**Kick-off: size 20 three-jaw air gripper**

Builders of small assembly cells and laboratory handlers keep asking us for a pneumatic three-jaw parallel gripper that centres small round parts, gripping them from outside or in a bore. We sell from a catalogue, and our smallest gripper is too big for them. We expect to sell 1,000 a year.

What it must do:
- Each jaw moves 1.5 mm, all three together, in 0.02 s each way.
- Summed grip at 6 bar is 26 N closing and 30 N opening, with fingers reaching up to 20 mm above the body.
- It holds a 0.1 kg part at a friction of 0.1 with a safety factor of 2.
- Repeated grips bring the same part back within 0.02 mm.
- It runs on 2 to 8 bar, at 5 to 80 °C, to IP40, for 10 million cycles.

Room and mass:
- The body is 20 mm across, to suit our size 20 seats. Grippers stand on 24 mm centres.
- Height without fingers is at most 36 mm, and mass at most 30 g, because many ride on light arms.

What it meets:
- Adapter plate: three M2.5 screws, equally spaced on a 15.5 mm circle, and two 2 mm pins on the same circle, each 30 degrees clockwise of a screw seen from the finger side. Some customers can reach the screws only from the finger side.
- Air: M3 push-in fittings with a 3 mm stud and a 5.5 mm hexagon. Where grippers stand side by side, air must come through the plate.
- Fingers: one radial M2.5 screw each.
- Standard 4 mm round magnetic switches, to report open and closed.

Holding a part after loss of air is left to the customer's valves.

Direct cost should stay under 110 euro. We have our own machining, sheet metal and assembly shops, and regular suppliers for castings, mouldings, forgings, springs, heat treatment, grinding, plating, seals, labels and standard parts.

---

**What the fingers ask for**

The part sets the least grip: 0.1 kg x 9.81 x 2 / 0.1 = 19.6 N summed over the jaws. The catalogue figures of 26 and 30 N are higher, so they size the drive. Per jaw that is up to 10 N, acting 20 mm above the body. This overhang is the hard load: it tips each jaw in its guide, and friction there eats grip.

**One motion for three jaws**

Three small radial cylinders would have force enough. A jaw needs 8.7 N closing, which at 6 bar is 14.5 mm², a bore of 4.3 mm before friction. But nothing would make them move together, and I would have to add a linkage to centre the part. Three bell cranks on one piston do centre it, but they add three pivots and load the jaws on narrow contact lines, a poor start for 10 million cycles.

I choose one double-acting piston on the body's axis, carrying a three-armed wedge hook. Each arm ends in a sloping T-rail that runs in a matching recess in a jaw. The rail's back pushes the jaw open and its underside pulls it closed, on flat faces both ways.

**How much piston fits**

The switches limit the bore. A 4.1 mm groove with its centre at radius 8.3 leaves 1.25 mm of wall to a 10 mm bore, and 0.75 mm to the 11 mm seat of the bottom plug. An 11 mm bore with a 12 mm plug seat would leave 0.25 mm there, so I stay at 10. At 8 bar the hoop stress in the wall at the plug's seat is 0.8 x 5.5 / 0.75 = 6 MPa.

At 6 bar the full face gives 0.6 x 78.5 = 47 N and the rod side, with a 3.95 mm rod, 0.6 x 66.3 = 40 N. The full face opens the jaws, because opening has the higher target. I allow 4 N for seal drag.

The rails slope at 28 degrees to the axis. Closing, that gives (40 - 4) / tan 28 = 68 N before friction in hooks and guides. At 45 degrees it would be 36 N; with about half lost to friction under long fingers, that falls below the 19.6 N the part needs. At 33 degrees it would be 55 N, of which long fingers would leave about 24 N with the jaws closed, short of the 26 N asked. At 20 degrees the force rises, but the piston must travel 4.3 mm. Cylinder and wedge well each grow by 1.3 mm, and the gripper would stand 35.7 mm high of the 36 allowed, with 1.5 times the air to move in the same 0.02 s. At 28 degrees the travel is 2.9 mm, including the take-up of 0.05 mm play in the hooks, and the height is 33 mm.

**Keeping a short jaw upright**

Ball guides would lower the friction, but three pairs of ground tracks in a 20 mm body do not suit a 110 euro cost. The jaws slide directly in T-slots, 7 mm wide at the foot and 4.5 mm at the neck.

A 10 N load at the fingertip acts 24 mm above the middle of the foot, which makes 242 N mm. Guide length is what counters it. I keep the wedge's well down to 7.2 mm across and let each foot run inward in two cheeks beside the hook, so that about 6 mm is guided at both ends of the stroke. The foot then bears with about 40 N at each end, and with 52 N when the drive opens a jaw with its full 39 / 3 = 13 N. The jaw's neck is 4 mm wide and does not touch the slot.

The jaws are case-hardened 16MnCr5, with each foot ground to match its slot. Play is 0.04 mm before anodising and 0.015 mm after it. A fingertip can still rock 0.015 x 24 / 6 = 0.06 mm each way, but gripping from outside always leans the jaw one way, and gripping in a bore the other.

The post is 4 x 2.5 mm. Its weakest section is at the finger screw: 13 N x 17.8 mm / 1.56 mm³ = 148 MPa, and about 200 MPa at 8 bar. The thread's notch and 10 million cycles must still be reckoned in before release.

**Body and processes**

The housing holds about 4.8 cm³ of metal. That is 38 g in steel, over the limit by itself, and 13 g in aluminium 7075, hard anodised for the slides and the cylinder. At 1,000 a year I cut it from bar; a die casting would still need its cylinder and T-slots machined.

Jaws and wedge are milled, hardened and ground. The jaw's recess could be wire-eroded, but for 3,000 jaws a year I broach it to hold the cost. Piston, plug, rod bush and cover are turned.

The mounting holes cannot sit midway between jaws. There, two of the 3.3 mm counterbores would each break into a switch groove 25 degrees away. I put them 48 degrees after each jaw, which leaves 1.4 mm. From below they take M2.5 screws; from the finger side, M1.6 screws pass through the 2.05 mm thread cores.

**Air, seals and switches**

Both M3 ports are tapped through the wall. At 24 mm centres there is no room for fittings, so each chamber also has an M2 port in the base. A slanted channel joins it to the side port behind the fitting's stud, and a set screw shuts it when unused. The lower port opens into a 10.5 mm passage below the seal's travel, so the piston seal crosses no hole edge when it is fitted.

The O-rings are nitrile, which suits 80 °C. The rod seal lies in an open gland closed by a pressed bronze bush, which also guides the rod. A ring magnet on the piston works the switches in two grooves open at the base. The gripper holds no cable.

**Putting it together**

Rod seal and bush go in from the top, then the wedge, held 3.4 mm high. The jaws slide in under it. One push down hooks all three, with ramps on the jaws leading the rails in. The cover is bonded over the wedge. From below come the piston with its seals and magnet, the M2 screw into the rod, the plug and the circlip. Last are the set screws and the label.

The piston stops on the cylinder's roof when open and on the plug when closed. Removing the circlip frees the plug, and undoing the screw then frees the piston with its seals. Changing a jaw or the rod seal means breaking the cover's bond, and for the rod seal the pressed bush must come out too.

**Check against the memo**

- Stroke 1.5 mm, all jaws together: met, 2.93 x tan 28 - 0.06 = 1.5 mm from one wedge.
- Grip with 20 mm fingers: to be tested. I estimate 33 N closing and 39 N opening at mid-stroke, well greased, and up to 3.4 N less when closed, which leaves over 29 and 35 N. With 10 mm fingers the estimates are 40 and 48 N at mid-stroke. Rails at 33 degrees would leave only 24 and 29 N when closed. The 28 degrees raise that to 24 x tan 33 / tan 28 = 29 N closing, and likewise 35 N opening, at the cost of 1 mm in height and a fifth more air. If friction rises from 0.10 to 0.15, the long-finger figures fall to 26 and 29 N at mid-stroke, and to 22 and 26 N when closed. That is below the 26 and 30 N asked. Either the rails get a smaller angle, for which 3 mm of height is left, or the memo's author must accept shorter fingers; the test includes aged grease.
- Part of 0.1 kg, at 6 bar: to be tested. When well greased I estimate 29 N against 19.6. With poor grease about 22 N is left at the closed end. Rails at 33 degrees would leave 21 - 2.8 = 18 N there, and the safety factor would fall below 2.
- 0.02 s: to be tested. The fuller chamber takes 0.23 cm³, so air moves at 15 m/s through the 1 mm channel, which should not hold it back.
- Repeat within 0.02 mm: not shown. The rod's 4 - 3.95 = 0.05 mm of play in its bush lets the grip's centre wander further, so a closer fit must be drawn, then tested.
- 2 to 8 bar: at 2 bar the weaker side still gives 13 N against 4 N of drag; pressure and leakage to be tested. But (13 - 4) / tan 28 = 17 N before friction is too little for the 0.1 kg part, so the catalogue must name a least pressure for it.
- 5 to 80 °C: seals, adhesive and magnet are chosen for it; to be tested.
- IP40: met. The gaps are 0.25 mm beside the jaws' necks and about 0.4 mm under the cover's edge with the jaws open, less than the 1 mm test wire. The slots have no wipers, so fine dust and coolant get in.
- 10 million cycles: to be tested.
- Body 20 mm: met. The open jaws' corners reach 20.2 mm across, inside the 24 mm spacing. A switch reaches 6.25 + 4 = 10.25 mm from the axis, so the seats must leave room for it.
- Height: met, 33 mm.
- Mass: met. The pieces add up to an estimated 23 g, which is also the rating, under the 30 allowed.
- Plate and pins: met from below, on 2 x 7.75 = 15.5 mm, each pin 30 degrees clockwise of a screw. From the finger side M2.5 is missed: the screws are M1.6, so the plate needs M1.6 threads there. Whoever wrote M2.5 into the memo must accept that before release, and the catalogue must name the M1.6. An M2.5 head, 4.5 mm across, would reach 7.75 + 2.25 = 10 mm, the body's edge.
- Fittings and finger screws: met. The 3 mm stud finds 4.4 mm of M3 thread, the 6.5 mm spot face clears the hexagon's 6.35 mm corners, and each post is tapped M2.5.
- Air through the plate: met, if the plate carries O-rings round the ports and the side ports are plugged.
- Switches fit their grooves; telling the two ends apart over 2.9 mm of travel is to be tested.
- 1,000 a year: met by cutting from bar, with no casting dies.
- 110 euro: not costed. Shop times and suppliers' prices must be added up before the first batch is ordered.

design.py (build123d, millimetres) builds the pieces and their assembly, and ends with product, the parts list, where each made piece names the folder of its shop programs. Its other words: bodies: what moves as one, the first standing still; joins: how the copies of a body hold; joints: a tree, each at 0 in the pose drawn; flexible: thin and springy; stops: copies that meet at the end of a range; couples: gears, screws, belts and cables; order: each copy with the way it comes from, and how far; show: about six seconds of the product at work; yearly: how many are made in a year; spec: the ratings, loads, sizes and flows of such a product; aside: pushed off its place meanwhile; drives: what moves each axis; tools: tool points with their payload.

FILE: design.py
"""Pneumatic three-jaw centric gripper, size 20: one piston, a wedge hook and three jaws in T-slots."""

import math

from build123d import *


# Body. Heights count from the base, angles from +x.
BODY_D = 20
BODY_H = 28
RIM = 0.2  # chamfer on both rims
BREAK = 0.15  # chamfer on mouths and small edges
JAW_ANGLES = (270, 30, 150)

# T-slots
SLOT_Z = 22
SLOT_W = 7
SLOT_H = 3.6
SLOT_NECK_W = 4.5
SLOT_MOUTH = 0.2  # chamfer round the outer end
SLIDE_PLAY = 0.04  # 0.015 after anodising; each jaw is ground to match its slot

# Cover, bonded on its ledge, and the wedge's well under it. The well is narrow, so that roof and floor guide the whole foot.
COVER_D = 11.3
COVER_T = 0.7
COVER_GAP = 0.07  # on the diameter, for the anodising and the epoxy
COVER_LEAD = 0.1
WELL_D = 7.2
WELL_Z = 20.6
POCKET_R = 7  # reach of the pockets that the rails dip into

# Mounting: M2.5 screws from below, or M1.6 socket screws from above, which the core holes clear by 0.2 a side
MOUNT_R = 7.75
MOUNT_ANGLES = tuple(a + 48 for a in JAW_ANGLES)
MOUNT_BORE_D = 3.3
MOUNT_SEAT_Z = 6
MOUNT_THREAD = 2.5
MOUNT_CORE_D = 2.05
MOUNT_THREAD_L = 5
PIN_D = 2  # H7 for ISO 2338 pins
PIN_L = 3
PIN_CORE_D = 1.9
PIN_CORE_L = 3.6
PIN_ANGLES = (168, 288)

# C-slots for 4 mm round magnetic switches
GROOVE_ANGLES = (235, 115)
GROOVE_D = 4.1
GROOVE_R = 8.3
GROOVE_MOUTH = 3.2
GROOVE_L = 20
GROOVE_END_R = 7.1  # floor of the round upper end

# Label
RECESS_W = 6.5
RECESS_L = 16.5
RECESS_Z = 11
RECESS_R = 9.3
RECESS_EDGE = 0.1  # chamfer round its rim
LABEL_GAP = 0.15
LABEL_T = 0.2

# Cylinder
BORE_D = 10  # H8, polished to Ra 0.3 after anodising
ROOF_Z = 17
ROOF_T = 0.7  # under the rod seal
ROOF_HOLE_D = 4.2
LEAD_L = 0.7  # lead-in for a seal
PLUG_BORE_D = 11
SHOULDER_Z = 4.4
PASSAGE_D = 10.5  # port A opens here, where the piston seal passes without touching
PASSAGE_Z = 7.9

# Rod bush: guides the rod, and closes the rod seal's gland, which is open toward the well
ROD_BORE_D = 4
BUSH_D = 7  # seat H7
BUSH_PRESS = 0.035  # outside u7; the press alone holds the bush against the air under the rod seal
BUSH_LEAD = 0.1  # lead-in of the seat

# O-rings of 1 mm cord: squeezed 11% where they slide (13% after anodising), and 18% on the plug
CORD = 1
MOVING_GLAND_H = 0.89
STILL_GLAND_H = 0.82
GLAND_W = 1.3

# Circlip DIN 472 11 x 1 and its groove
CLIP_Z = 0.7
CLIP_RAMP = 0.3  # leads the plug seal out of the groove
CLIP_GROOVE_D, CLIP_GROOVE_W = 11.4, 1.1
CLIP_FREE_D = 11.8  # drawn at this size, so it presses on the groove's floor
CLIP_T, CLIP_B, CLIP_LUG, CLIP_HOLE, CLIP_GAP = 1, 1.5, 3.3, 1.2, 3

# Air ports as (angle, height): A opens, B closes. Each is tapped M3 through the wall, for a push-in fitting with a stud of 3.
PORTS = {"A": (0, 6.2), "B": (45, 15.2)}
PORT_THREAD = 3
SPOT_D = 6.5  # clears the fitting's hexagon of 5.5
SPOT_R = 9.65
AIR_D = 1  # the least clear bore
# Direct ports in the base; each channel leans inward and meets its side port behind the fitting's stud.
DIRECT_R = 7.5
DIRECT_THREAD = 2
DIRECT_THREAD_L = 3.1
DIRECT_CORE_L = 3.7
M2_CORE_D = 1.65
CHANNEL_R = 6.6
CHANNEL_D = {"A": 1, "B": 1.25}
# Set screws ISO 4026 M2 x 2 with thread sealant shut the direct ports.
GRUB_L, GRUB_KEY, GRUB_KEY_L = 2, 0.9, 0.8
GRUB_Z = 0.1

# Base jaw
STROKE = 1.5
JAW_REACH = 9.9  # axis to outer face, open
JAW_L = 6.8
JAW_W = 4
POST_T = 2.5
POST_RISE = 5
POST_ROOT = 0.5
FINGER_THREAD = 2.5  # M2.5 for the finger's screw
FINGER_RISE = 2.2
FOOT_CORNER = 0.6
NECK_L = 5
NECK_RAMP = 0.8  # the wedge pushes the jaw outward by it on its way in
LIP_RAMP = 0.4  # leads the rail in behind the lips
NOSE_GAP = 0.15  # axis to the point of the 120 degree nose, closed
UNDER_COVER = 0.3  # room over jaws and wedge

# Wedge hook: three arms, each ending in a sloping T-rail. The arms pass the necks of the T-slots, which clock them.
SLOPE = 28  # to the axis
HOOK_ANGLES = (0, 120, 240)
HEAD_D = 11.4
HEAD_H = 3.2
ARM_ROOT = 1.5  # radius between two arms
HOOK_R = 3  # axis to a rail's underside at the top
HOOK_W = 4
HOOK_T = 1.1
STEM_W = 1.4
STEM_H = 1.1
HOOK_PLAY = 0.05  # across the rail; the piston's lift takes it up
ROD_D = 3.95
RELIEF_D = 3.7  # for the grinding wheel
RELIEF_W = 0.8
TIP_D, TIP_L = 3.2, 0.6  # the rod's tip carries the socket seal
TIP_LEAD = 0.1
ROD_THREAD_L = 4.8  # to the tap's tip; 3.6 of it is full thread
ROD_CORE_L = 5.5
# The jaw's T-recess, between two cheeks that run on to the nose; broached in place of wire erosion
TEE_W = 4.6
TEE_MOUTH = 2
LIP_T = 0.9

# Piston
PISTON_D = 9.9
PISTON_L = 8
LAND_Z = 1.7
LAND_L = 3.3
HUB_D = 5.85
SOCKET_L = 3
SOCKET_SEAL_BORE, SOCKET_CORD = 3, 0.5  # O-ring between the rod's tip and the socket, squeezed 20%
EDGE = 0.3  # lead-in chamfers
MAGNET_D, MAGNET_BORE, MAGNET_T = 9, 6, 2
# Piston screw ISO 4762 M2 x 8, 0.3 N m with threadlocker; it clamps 5 mm of the piston against the rod, metal on metal
SCREW_D, SCREW_L, SCREW_HEAD_D, SCREW_HEAD_H = 2, 8, 3.8, 2
SCREW_KEY, SCREW_KEY_L = 1.5, 1.1
SCREW_HOLE_D = 2.2

# Bottom plug
PLUG_D = 10.94
PLUG_FLOAT = 0.15  # air holds the plug on its circlip
PLUG_BOSS_D = 6.1
PLUG_CUP_D, PLUG_CUP_L = 4.5, 2.3  # room for the piston screw's head
PLUG_POCKET_D = 6.5
PLUG_POCKET_L = 1.2

# Worked out from the sizes above
BACKLASH = HOOK_PLAY / math.cos(math.radians(SLOPE))
LIFT = (STROKE + BACKLASH) / math.tan(math.radians(SLOPE))
DRILL_POINT = 0.5 / math.tan(math.radians(59))  # height of a 118 degree point, per diameter
COVER_Z = BODY_H - COVER_T
JAW_Z = SLOT_Z + SLIDE_PLAY / 2
FOOT_W = SLOT_W - SLIDE_PLAY
FOOT_H = SLOT_H - SLIDE_PLAY
NECK_H = COVER_Z - UNDER_COVER - JAW_Z
JAW_H = BODY_H + POST_RISE - JAW_Z
FINGER_Z = BODY_H + FINGER_RISE - JAW_Z
PISTON_Z = ROOF_Z - PISTON_L
PISTON_SEAL_Z = LAND_Z + LAND_L / 2
HUB_Z = LAND_Z + LAND_L
GLAND_Z = ROOF_Z + ROOF_T
ROD_SEAL_Z = GLAND_Z + GLAND_W / 2
BUSH_Z = GLAND_Z + GLAND_W
BUSH_L = WELL_Z - BUSH_Z
WEDGE_Z = ROOF_Z - SOCKET_L
WEDGE_H = COVER_Z - UNDER_COVER - WEDGE_Z
ROD_L = WEDGE_H - HEAD_H
PLUG_Z = CLIP_Z + CLIP_T
PLUG_L = SHOULDER_Z - PLUG_FLOAT - PLUG_Z
PLUG_H = PISTON_Z - LIFT - PLUG_Z
ROD_GLAND_D = ROD_D + 2 * MOVING_GLAND_H
PISTON_GLAND_D = BORE_D - 2 * MOVING_GLAND_H
PLUG_GLAND_D = PLUG_BORE_D - 2 * STILL_GLAND_H
WEDGE_HOOK = (HOOK_R, 0, WEDGE_H)  # a point on a rail's underside, in the wedge
JAW_HOOK = (HOOK_R - JAW_REACH, 0, NECK_H)  # the same point in the jaw, while the rail's back pushes it
LIP_EDGE_X = JAW_HOOK[0] - BACKLASH + (NECK_H - FOOT_H + LIP_RAMP) * math.tan(math.radians(SLOPE))  # where a lip's ramp meets its working face
UP = (Align.CENTER, Align.CENTER, Align.MIN)


def polar(radius, angle, z=0):
    return (radius * math.cos(math.radians(angle)), radius * math.sin(math.radians(angle)), z)


def radial(angle, radius=0, z=0):
    """A plane that faces outward at that angle; its y is up."""
    return Plane(origin=polar(radius, angle, z), x_dir=polar(1, angle + 90), z_dir=polar(1, angle))


def oblique(origin, angle=0):
    """A plane across a hook; its y points out of the sloping face, its z down the slope."""
    slope = math.radians(SLOPE)
    return Plane(origin=origin, x_dir=polar(1, angle + 90), z_dir=polar(math.sin(slope), angle, -math.cos(slope)))


def on_body(edge):
    """Whether an edge lies on the body's round outside."""
    return all(math.isclose(math.hypot(p.X, p.Y), BODY_D / 2, abs_tol=0.001) for p in edge.positions([0, 0.5, 1]))


def both_sides(half):
    """A closed outline from its half on the +x side."""
    return [*half, *[(-x, y) for x, y in reversed(half)]]


def channel(angle, z):
    """Start and end of the drilling from a direct port to its side port."""
    return Vector(polar(DIRECT_R, angle)), Vector(polar(CHANNEL_R, angle, z))


def drilled(diameter, depth):
    """A drilled hole with its point, from z = 0 upward."""
    with BuildSketch(Plane.XZ) as section:
        Polygon((0, 0), (diameter / 2, 0), (diameter / 2, depth), (0, depth + DRILL_POINT * diameter), align=None)
    return Solid.revolve(section.sketch.face(), 360, Axis.Z)


HOUSING_BORE = [  # (radius, height), from the base up
    (PLUG_BORE_D / 2 + EDGE / 2, 0), (PLUG_BORE_D / 2, EDGE),
    (PLUG_BORE_D / 2, CLIP_Z), (CLIP_GROOVE_D / 2, CLIP_Z), (CLIP_GROOVE_D / 2, CLIP_Z + CLIP_GROOVE_W),
    (PLUG_BORE_D / 2, CLIP_Z + CLIP_GROOVE_W + CLIP_RAMP),
    (PLUG_BORE_D / 2, SHOULDER_Z), (PASSAGE_D / 2, SHOULDER_Z), (PASSAGE_D / 2, PASSAGE_Z), (BORE_D / 2, PASSAGE_Z + LEAD_L),
    (BORE_D / 2, ROOF_Z), (ROOF_HOLE_D / 2, ROOF_Z), (ROOF_HOLE_D / 2, GLAND_Z),
    (ROD_GLAND_D / 2, GLAND_Z), (ROD_GLAND_D / 2, BUSH_Z - EDGE), (ROD_GLAND_D / 2 + EDGE / 2, BUSH_Z),
    (BUSH_D / 2, BUSH_Z), (BUSH_D / 2, WELL_Z - BUSH_LEAD), (WELL_D / 2, WELL_Z),
    (WELL_D / 2, COVER_Z - EDGE), (WELL_D / 2 + EDGE, COVER_Z),
    (COVER_D / 2, COVER_Z), (COVER_D / 2, BODY_H - COVER_LEAD), (COVER_D / 2 + COVER_LEAD, BODY_H),
]


def make_housing():
    with BuildPart() as housing:
        with BuildSketch(Plane.XZ):
            Polygon(*HOUSING_BORE, (BODY_D / 2 - RIM, BODY_H), (BODY_D / 2, BODY_H - RIM), (BODY_D / 2, RIM), (BODY_D / 2 - RIM, 0), align=None)
        revolve(axis=Axis.Z)

        # T-slots
        with BuildSketch(*[radial(a) for a in JAW_ANGLES]):
            Polygon(*both_sides([
                (SLOT_W / 2, SLOT_Z), (SLOT_W / 2, SLOT_Z + SLOT_H), (SLOT_NECK_W / 2, SLOT_Z + SLOT_H),
                (SLOT_NECK_W / 2, BODY_H - BREAK), (SLOT_NECK_W / 2 + BREAK, BODY_H)]), align=None)
        extrude(amount=BODY_D, mode=Mode.SUBTRACT)
        chamfer(housing.edges().filter_by(on_body).filter_by_position(Axis.Z, SLOT_Z, COVER_Z), SLOT_MOUTH)

        # Pockets under the rails
        with BuildSketch(Plane.XY.offset(SLOT_Z)):
            with PolarLocations(POCKET_R / 2, len(JAW_ANGLES), JAW_ANGLES[0]):
                SlotOverall(POCKET_R, SLOT_NECK_W)
        extrude(amount=WELL_Z - SLOT_Z, mode=Mode.SUBTRACT)

        # Mounting holes and pin holes
        with Locations(*[polar(MOUNT_R, a, BODY_H) for a in MOUNT_ANGLES]):
            CounterSinkHole(MOUNT_BORE_D / 2, MOUNT_BORE_D / 2 + BREAK, BODY_H - MOUNT_SEAT_Z, 90)
            Hole(MOUNT_CORE_D / 2)
        with Locations(*[polar(MOUNT_R, a) for a in MOUNT_ANGLES]):
            Cylinder(MOUNT_THREAD / 2, MOUNT_THREAD_L, align=UP, mode=Mode.SUBTRACT)
        with Locations(*[polar(MOUNT_R, a) for a in PIN_ANGLES]):
            Cylinder(PIN_D / 2, PIN_L, align=UP, mode=Mode.SUBTRACT)
            add(drilled(PIN_CORE_D, PIN_CORE_L), mode=Mode.SUBTRACT)
            Cone(PIN_D / 2 + BREAK, PIN_D / 2, BREAK, align=UP, mode=Mode.SUBTRACT)

        # Sensor grooves
        with Locations(*[polar(GROOVE_R, a) for a in GROOVE_ANGLES]):
            Cylinder(GROOVE_D / 2, GROOVE_L - GROOVE_MOUTH / 2, align=UP, mode=Mode.SUBTRACT)
        with BuildSketch(*[radial(a, GROOVE_END_R) for a in GROOVE_ANGLES]):
            SlotOverall(2 * GROOVE_L, GROOVE_MOUTH, rotation=90)
        extrude(amount=BODY_D / 2, mode=Mode.SUBTRACT)

        # Label recess
        with BuildSketch(radial(JAW_ANGLES[0], RECESS_R, RECESS_Z)):
            SlotOverall(RECESS_L, RECESS_W, rotation=90)
        extrude(amount=BODY_D / 2, mode=Mode.SUBTRACT)
        chamfer(housing.edges(Select.LAST).filter_by(on_body), RECESS_EDGE)

        # Side ports, and the direct ports that join them
        for name, (angle, z) in PORTS.items():
            for diameter, floor in ((SPOT_D, SPOT_R), (PORT_THREAD, BORE_D / 2 - 1)):
                with Locations(radial(angle, floor, z)):
                    Cylinder(diameter / 2, BODY_D / 2, align=UP, mode=Mode.SUBTRACT)
            start, end = channel(angle, z)
            with Locations(start):
                Cylinder(DIRECT_THREAD / 2, DIRECT_THREAD_L, align=UP, mode=Mode.SUBTRACT)
                add(drilled(M2_CORE_D, DIRECT_CORE_L), mode=Mode.SUBTRACT)
            with Locations(Plane(origin=start, z_dir=end - start)):
                add(drilled(CHANNEL_D[name], (end - start).length), mode=Mode.SUBTRACT)
    return housing.part


def foot_outline():
    """The jaw's foot from above, as (x, y): outer end at x = 0, nose toward the axis."""
    point = NOSE_GAP - (JAW_REACH - STROKE)
    flare = math.tan(math.radians(60))
    half = [(0, JAW_W / 2), (-FOOT_CORNER, FOOT_W / 2), (point + FOOT_W / 2 / flare, FOOT_W / 2), (-JAW_L, (-JAW_L - point) * flare)]
    return [*half, *[(x, -y) for x, y in reversed(half)]]


TEE = both_sides([  # across the slope, from the rail's underside
    (TEE_MOUTH / 2, -STEM_H), (TEE_MOUTH / 2, -HOOK_PLAY), (TEE_W / 2, -HOOK_PLAY), (TEE_W / 2, HOOK_T)])


def make_jaw():
    with BuildPart() as jaw:
        with BuildSketch():
            Polygon(*foot_outline(), align=None)
        extrude(amount=FOOT_H)
        chamfer(jaw.edges().filter_by(Axis.Z, reverse=True), BREAK)
        with BuildSketch(Plane.XZ) as side:
            Polygon((0, BREAK), (0, JAW_H), (-POST_T, JAW_H), (-POST_T, NECK_H), (NECK_RAMP - NECK_L, NECK_H), (-NECK_L, NECK_H - NECK_RAMP), (-NECK_L, BREAK), align=None)
            fillet(side.vertices().sort_by_distance((-POST_T, NECK_H, 0))[0], POST_ROOT)
        extrude(amount=JAW_W / 2, both=True)
        chamfer(jaw.edges().group_by(Axis.Z)[-1], BREAK)

        # Sloping T-recess, and the way for the wedge's arm between the cheeks
        with BuildSketch(oblique(JAW_HOOK)):
            Polygon(*TEE, align=None)
            with Locations((0, -LIP_T - HOOK_PLAY)):
                Rectangle(TEE_W, JAW_L, align=(Align.CENTER, Align.MAX))
        extrude(amount=JAW_H, both=True, mode=Mode.SUBTRACT)

        # Lead-in of the lips
        with BuildSketch(Plane.XZ):
            Polygon((LIP_EDGE_X, FOOT_H - LIP_RAMP), (LIP_EDGE_X + LIP_RAMP, FOOT_H), (LIP_EDGE_X - LIP_RAMP, FOOT_H), align=None)
        extrude(amount=TEE_W / 2 - LIP_RAMP, both=True, mode=Mode.SUBTRACT)
        with Locations(*[(LIP_EDGE_X, side * (TEE_W / 2 - LIP_RAMP), FOOT_H - LIP_RAMP) for side in (-1, 1)]):
            Cone(0, LIP_RAMP, LIP_RAMP, align=UP, mode=Mode.SUBTRACT)

        with Locations(radial(0, 0, FINGER_Z)):
            CounterSinkHole(FINGER_THREAD / 2, FINGER_THREAD / 2 + BREAK, counter_sink_angle=90)
    return jaw.part


RAIL = both_sides([(STEM_W / 2, -STEM_H), (STEM_W / 2, 0), (HOOK_W / 2, 0), (HOOK_W / 2, HOOK_T)])


def make_wedge():
    with BuildPart() as wedge:
        with BuildSketch(Plane.XZ):
            Polygon((0, 0), (TIP_D / 2 - TIP_LEAD, 0), (TIP_D / 2, TIP_LEAD), (TIP_D / 2, TIP_L), (ROD_D / 2, TIP_L + LEAD_L),
                    (ROD_D / 2, ROD_L - RELIEF_W), (RELIEF_D / 2, ROD_L - RELIEF_W), (RELIEF_D / 2, ROD_L),
                    (HEAD_D / 2 - EDGE, ROD_L), (HEAD_D / 2, ROD_L + EDGE), (HEAD_D / 2, WEDGE_H), (0, WEDGE_H), align=None)
        revolve(axis=Axis.Z)

        # Three arms
        with BuildSketch() as arms:
            with PolarLocations(HEAD_D / 2, len(HOOK_ANGLES), HOOK_ANGLES[0]):
                Rectangle(HEAD_D, HOOK_W)
            fillet(arms.vertices().sort_by_distance((0, 0, 0))[:3], ARM_ROOT)
        extrude(amount=WEDGE_H, mode=Mode.INTERSECT)

        # A rail on each
        for angle in HOOK_ANGLES:
            with BuildSketch(oblique(polar(HOOK_R, angle, WEDGE_H), angle)):
                with Locations((0, -STEM_H)):
                    Rectangle(2 * HEAD_D, HEAD_D, align=(Align.CENTER, Align.MIN))
                Polygon(*RAIL, align=None, mode=Mode.SUBTRACT)
            extrude(amount=HEAD_D, both=True, mode=Mode.SUBTRACT)
        Cylinder(SCREW_D / 2, ROD_THREAD_L, align=UP, mode=Mode.SUBTRACT)
        add(drilled(M2_CORE_D, ROD_CORE_L), mode=Mode.SUBTRACT)
    return wedge.part


def make_piston():
    with BuildPart() as piston:
        with BuildSketch(Plane.XZ):
            Polygon((SCREW_HOLE_D / 2, 0), (HUB_D / 2 - BREAK, 0), (HUB_D / 2, BREAK), (HUB_D / 2, LAND_Z),
                    (PISTON_D / 2 - EDGE, LAND_Z), (PISTON_D / 2, LAND_Z + EDGE), (PISTON_D / 2, HUB_Z - EDGE), (PISTON_D / 2 - EDGE, HUB_Z),
                    (HUB_D / 2, HUB_Z), (HUB_D / 2, PISTON_L - BREAK), (HUB_D / 2 - BREAK, PISTON_L),
                    (ROD_BORE_D / 2 + BREAK, PISTON_L), (ROD_BORE_D / 2, PISTON_L - EDGE), (ROD_BORE_D / 2, PISTON_L - SOCKET_L),
                    (SCREW_HOLE_D / 2, PISTON_L - SOCKET_L), align=None)
            with Locations((PISTON_GLAND_D / 2, PISTON_SEAL_Z)):
                Rectangle(CORD, GLAND_W, align=(Align.MIN, Align.CENTER), mode=Mode.SUBTRACT)
        revolve(axis=Axis.Z)
    return piston.part


def make_plug():
    with BuildPart() as plug:
        with BuildSketch(Plane.XZ):
            Polygon((0, 0), (PLUG_D / 2, 0), (PLUG_D / 2, PLUG_L - BREAK), (PLUG_D / 2 - BREAK, PLUG_L), (PLUG_BOSS_D / 2, PLUG_L),
                    (PLUG_BOSS_D / 2, PLUG_H - BREAK), (PLUG_BOSS_D / 2 - BREAK, PLUG_H), (0, PLUG_H), align=None)
            with Locations((PLUG_GLAND_D / 2, PLUG_L / 2)):
                Rectangle(CORD, GLAND_W, align=(Align.MIN, Align.CENTER), mode=Mode.SUBTRACT)
        revolve(axis=Axis.Z)
        Cylinder(PLUG_POCKET_D / 2, PLUG_POCKET_L, align=UP, mode=Mode.SUBTRACT)
        with Locations((0, 0, PLUG_H)):
            Hole(PLUG_CUP_D / 2, PLUG_CUP_L)
    return plug.part


def make_bush():
    outside, inside = (BUSH_D + BUSH_PRESS) / 2, ROD_BORE_D / 2
    with BuildPart() as bush:
        with BuildSketch(Plane.XZ):
            Polygon((inside, 0), (outside - EDGE / 2, 0), (outside, EDGE), (outside, BUSH_L), (inside + EDGE / 2, BUSH_L), (inside, BUSH_L - EDGE), align=None)
        revolve(axis=Axis.Z)
    return bush.part


def make_cover():
    with BuildPart() as cover:
        Cylinder((COVER_D - COVER_GAP) / 2, COVER_T, align=UP)
        chamfer(cover.edges().sort_by(Axis.Z)[0], RIM)
    return cover.part


def make_label():
    with BuildPart() as label:
        with BuildSketch():
            SlotOverall(RECESS_L - 2 * LABEL_GAP, RECESS_W - 2 * LABEL_GAP, rotation=90)
        extrude(amount=LABEL_T)
    return label.part


def make_o_ring(bore, cord=CORD):
    with BuildPart() as ring:
        Torus((bore + cord) / 2, cord / 2)
    return ring.part


def make_magnet():
    with BuildPart() as magnet:
        with BuildSketch():
            Circle(MAGNET_D / 2)
            Circle(MAGNET_BORE / 2, mode=Mode.SUBTRACT)
        extrude(amount=MAGNET_T)
        fillet(magnet.edges().filter_by(GeomType.CIRCLE), RIM)
    return magnet.part


def make_screw():
    with BuildPart() as screw:
        Cylinder(SCREW_HEAD_D / 2, SCREW_HEAD_H, align=UP)
        with BuildSketch():
            Circle(SCREW_D / 2)
        extrude(amount=-SCREW_L)
        chamfer([screw.edges().sort_by(Axis.Z)[k] for k in (0, -1)], RIM)
        with BuildSketch(Plane.XY.offset(SCREW_HEAD_H)):
            RegularPolygon(SCREW_KEY / 2, 6, major_radius=False)
        extrude(amount=-SCREW_KEY_L, mode=Mode.SUBTRACT)
    return screw.part


def make_set_screw():
    with BuildPart() as screw:
        with BuildSketch():
            Circle(DIRECT_THREAD / 2)
        extrude(amount=-GRUB_L)
        chamfer(screw.edges().sort_by(Axis.Z)[0], RIM)
        with BuildSketch():
            RegularPolygon(GRUB_KEY / 2, 6, major_radius=False)
        extrude(amount=-GRUB_KEY_L, mode=Mode.SUBTRACT)
    return screw.part


def make_circlip():
    outer = CLIP_FREE_D / 2
    reach, across = outer - CLIP_LUG + CLIP_HOLE, CLIP_GAP / 2 + CLIP_HOLE
    turn = math.asin(across / reach)
    with BuildPart() as ring:
        with BuildSketch() as flat:
            Circle(outer + CLIP_B)
            with Locations((0, -0.2 * CLIP_B)):
                Circle(outer - 0.8 * CLIP_B, mode=Mode.SUBTRACT)  # the ring thins toward its lugs
            with Locations(Rot(0, 0, math.degrees(turn))):
                with Locations((-CLIP_GAP / 4, -outer)):
                    Rectangle(2 * CLIP_HOLE + CLIP_GAP / 2, 2 * CLIP_LUG)
            mirror(about=Plane.YZ)
            Circle(outer, mode=Mode.INTERSECT)
            Rectangle(CLIP_GAP, 2 * outer, align=(Align.CENTER, Align.MAX), mode=Mode.SUBTRACT)
            fillet(flat.vertices(), 0.2 * CLIP_B)
            with Locations(*[(side * across, -reach * math.cos(turn)) for side in (-1, 1)]):
                Circle(CLIP_HOLE / 2, mode=Mode.SUBTRACT)  # for the pliers
        extrude(amount=CLIP_T)
    return ring.part


if __name__ == "__main__":
    jaw, set_screw = make_jaw(), make_set_screw()
    assembly = Compound(children=[
        Location() * make_housing(),  # Housing-1
        *[Location(polar(JAW_REACH, a, JAW_Z), (0, 0, a)) * jaw for a in JAW_ANGLES],  # Base jaw
        Location((0, 0, WEDGE_Z), (0, 0, JAW_ANGLES[0])) * make_wedge(),  # Wedge hook-1
        Location((0, 0, ROD_SEAL_Z)) * make_o_ring(ROD_BORE_D),  # Rod seal-1
        Location((0, 0, BUSH_Z)) * make_bush(),  # Rod bush-1
        Location((0, 0, PISTON_Z)) * make_piston(),  # Piston-1
        Location((0, 0, PISTON_Z + PISTON_SEAL_Z)) * make_o_ring(BORE_D - 2 * CORD),  # Piston seal-1
        Location((0, 0, PISTON_Z + HUB_Z)) * make_magnet(),  # Ring magnet-1
        Location((0, 0, PISTON_Z), (180, 0, 0)) * make_screw(),  # Piston screw-1
        Location((0, 0, WEDGE_Z + TIP_L - SOCKET_CORD / 2)) * make_o_ring(SOCKET_SEAL_BORE, SOCKET_CORD),  # Socket seal-1
        Location((0, 0, PLUG_Z)) * make_plug(),  # Bottom plug-1
        Location((0, 0, PLUG_Z + PLUG_L / 2)) * make_o_ring(PLUG_BORE_D - 2 * CORD),  # Plug seal-1
        Location((0, 0, CLIP_Z)) * make_circlip(),  # Circlip-1
        Location((0, 0, COVER_Z)) * make_cover(),  # Cover-1
        *[Location(polar(DIRECT_R, a, GRUB_Z), (180, 0, 0)) * set_screw for a, _ in PORTS.values()],  # Port plug
        radial(JAW_ANGLES[0], RECESS_R, RECESS_Z).location * make_label(),  # Label-1
    ])

BAR, MOST_BAR = 6, 8
FINGER_L = 20  # the longest that the user may fit
GRIP_OPEN, GRIP_CLOSE = 30, 26  # N, sum of the jaws at 6 bar
STROKE_TIME = 0.02  # s
OPEN_FORCE = BAR / 10 * math.pi / 4 * BORE_D**2  # 47 N
CLOSE_FORCE = BAR / 10 * math.pi / 4 * (BORE_D**2 - ROD_D**2)  # 40 N
SEAL_DRAG = 4  # N, piston seal and rod seal, greased
WEDGE_WAITS = HEAD_H + 0.2  # lifted so far, the wedge lets the jaws pass under it
JAWS = list(enumerate(JAW_ANGLES, 1))
O_RING = {"material": "rubber NBR", "finish": "black rubber"}

product = {
    "name": "Pneumatic three-jaw centric gripper, size 20",
    "yearly": 1000,
    "pieces": {
        "Housing": {"folder": "housing", "material": "aluminium 7075-T6", "finish": "#7a6c58 anodised aluminium"},
        "Base jaw": {"folder": "base_jaw", "material": "case-hardening steel 16MnCr5", "finish": "blackened steel"},
        "Wedge hook": {"folder": "wedge_hook", "material": "case-hardening steel 16MnCr5", "finish": "steel"},
        "Piston": {"folder": "piston", "material": "aluminium 7075-T6", "finish": "#7a6c58 anodised aluminium"},
        "Rod bush": {"folder": "rod_bush", "material": "phosphor bronze", "finish": "bronze"},
        "Bottom plug": {"folder": "bottom_plug", "material": "aluminium 6061-T6", "finish": "anodised aluminium"},
        "Cover": {"folder": "cover", "material": "free-cutting steel 11SMnPb30", "finish": "blackened steel"},
        "Label": {"folder": "label", "material": "PET", "finish": "#2f3d63 plastic"},
        "Piston seal": {"bought": "ORING 8x1", **O_RING},
        "Rod seal": {"bought": "ORING 4x1", **O_RING},
        "Plug seal": {"bought": "ORING 9x1", **O_RING},
        "Socket seal": {"bought": "ORING 3x0.5", **O_RING},
        "Ring magnet": {"bought": "ring magnet 9 x 6 x 2, magnetised along, neodymium N42H, 120 C", "material": "neodymium magnet", "finish": "nickel", "grams": 0.53},
        "Piston screw": {"bought": "ISO4762 M2x8"},
        "Port plug": {"bought": "ISO4026 M2x2"},
        "Circlip": {"bought": "bore circlip DIN 472 11 x 1, groove 11.4 x 1.1", "material": "spring steel", "finish": "blackened spring steel", "grams": 0.31, "flexible": True},
    },
    "bodies": {
        "body": ["Housing-1"],
        "piston": ["Piston-1", "Wedge hook-1", "Piston screw-1", "Socket seal-1", "Piston seal-1", "Ring magnet-1"],
        **{f"jaw {k}": [f"Base jaw-{k}"] for k, _ in JAWS},
    },
    # The piston screw and the port plugs are also locked by compound in their threads
    "joins": [
        ["Cover-1", "Housing-1", "glue"],  # epoxy for 120 C, on the ledge and round the rim
        ["Rod bush-1", "Housing-1", "press"],
        ["Circlip-1", "Housing-1", "clamp"],  # it springs out against its groove's floor
        ["Ring magnet-1", "Piston-1", "glue"],
        ["Label-1", "Housing-1", "glue"],
    ],
    "joints": [
        {"name": "piston", "type": "slide", "on": "body", "moves": "piston", "at": [0, 0, ROD_SEAL_Z], "axis": [0, 0, 1], "range": [-LIFT, 0]},
        *[{"name": f"jaw {k}", "type": "slide", "on": "body", "moves": f"jaw {k}", "at": polar(JAW_REACH - POST_T, a, SLOT_Z + SLOT_H / 2),
           "axis": polar(1, a), "range": [-STROKE, 0]} for k, a in JAWS],
    ],
    "stops": [
        {"joint": "piston", "at": 0, "between": ["Piston-1", "Housing-1"]},
        {"joint": "piston", "at": -LIFT, "between": ["Piston-1", "Bottom plug-1"]},
    ],
    # Wedge hooks: the piston first takes up the rail's play, then the jaw follows by tan(SLOPE); the ratio is the mean over the stroke
    "couples": [{"follows": f"jaw {k}", "drive": "piston", "ratio": STROKE / LIFT, "between": [f"Base jaw-{k}", "Wedge hook-1"]} for k, _ in JAWS],
    # The only supply is air, 2 to 8 bar from a remote 5/2 valve to ports A and B; the gripper holds no wiring.
    # The forces are those of the air on the piston's rod side, before the seals' drag.
    "drives": [{"joint": "piston", "by": ["Housing-1", "Piston-1"], "rated": round(CLOSE_FORCE), "peak": round(CLOSE_FORCE * MOST_BAR / BAR), "speed": round(LIFT / STROKE_TIME), "brake": False}],
    # The payload is the whole gripper's, shared by the user's three fingers; it is listed on one post
    "tools": [{"on": "Base jaw-1", "at": polar(JAW_REACH - POST_T, JAW_ANGLES[0], BODY_H + FINGER_RISE), "payload_kg": 0.1}],
    # Grease: light NBR-safe cylinder grease (NLGI 1) on the bore, the rod and all O-rings; heavy EP grease (NLGI 2) on the T-slots, feet, rails and T-recesses
    "order": [
        {"put": ["Housing-1"]},
        {"put": ["Rod seal-1"], "from": [0, 0, 1], "travel": 12},
        {"put": ["Rod bush-1"], "from": [0, 0, 1], "travel": 12},
        {"put": ["Wedge hook-1"], "from": [0, 0, 1], "travel": 20},
        # The wedge is held up until all three jaws stand flush with the body (0.3 short to 1 proud will do). One straight push then hooks them:
        # the rails' tips run down the necks' ramps and move the jaws out by 0.8, and the rails slip behind the lips and draw them back.
        *[{"put": [f"Base jaw-{k}"], "from": polar(1, a), "travel": 10, "aside": {"Wedge hook-1": [0, 0, WEDGE_WAITS]}} for k, a in JAWS],
        # Once cured, the cover backs the wedge against the push of the piston and the driver.
        {"put": ["Cover-1"], "from": [0, 0, 1], "travel": 10},
        {"group": "piston", "steps": [
            {"put": ["Piston-1"]},
            {"put": ["Ring magnet-1"], "from": [0, 0, 1], "travel": 5},
            {"put": ["Socket seal-1"], "from": [0, 0, 1], "travel": 5},
            {"put": ["Piston seal-1"], "from": [0, 0, -1], "travel": 5}]},
        {"put": ["@piston"], "from": [0, 0, -1], "travel": 20},
        {"put": ["Piston screw-1"], "from": [0, 0, -1], "travel": 20},
        {"group": "plug", "steps": [{"put": ["Bottom plug-1"]}, {"put": ["Plug seal-1"], "from": [0, 0, 1], "travel": 5}]},
        {"put": ["@plug"], "from": [0, 0, -1], "travel": 10},
        {"put": ["Circlip-1"], "from": [0, 0, -1], "travel": 5},
        {"put": ["Port plug-1", "Port plug-2"], "from": [0, 0, -1], "travel": 5},
        {"put": ["Label-1"], "from": polar(1, JAW_ANGLES[0]), "travel": 5},
    ],
    "show": [
        {"move": {"piston": -LIFT}, "seconds": 1.2}, {"move": {"piston": -LIFT}, "seconds": 0.6}, {"move": {"piston": 0}, "seconds": 1.2},
        *[{"move": {"piston": end}, "seconds": 0.75} for end in (-LIFT, 0, -LIFT, 0)],
    ],
    "spec": {
        "size": [BODY_D, BODY_D, BODY_H + POST_RISE],
        "grams": 23,
        "ip": 40,
        # Each port fills and vents one closed chamber, and the piston seal parts the two; "out" is a point in the chamber
        "flows": [
            {"of": "air", "bar": BAR, "in": polar(SPOT_R - 0.5, *PORTS["A"]), "out": polar((HUB_D + BORE_D) / 4, 180, PISTON_Z - LIFT / 2), "bore": AIR_D},
            {"of": "air", "bar": BAR, "in": polar(SPOT_R - 0.5, *PORTS["B"]), "out": polar((HUB_D + BORE_D) / 4, 180, ROOF_Z - 0.5), "bore": AIR_D},
        ],
        "work": [{"drive": "piston", "by": "fluid", "out": "jaw 1", "travel": STROKE, "newtons": grip / 3, "rated": (push - SEAL_DRAG) / 3}
                 for grip, push in ((GRIP_OPEN, OPEN_FORCE), (GRIP_CLOSE, CLOSE_FORCE))],
        "loads": [
            {"in": "Housing-1", "bar": MOST_BAR},
            *[{"on": f"Base jaw-{k}", "newtons": GRIP_OPEN / 3, "way": polar(-1, a), "at": polar(JAW_REACH, a, BODY_H + FINGER_L)} for k, a in JAWS],
        ],
        "mates": [["Housing-1", "M3"], ["Housing-1", "M2.5"], ["Housing-1", "M2"], ["Housing-1", f"PCD {2 * MOUNT_R}"], ["Base jaw-1", "M2.5"]],
    },
}
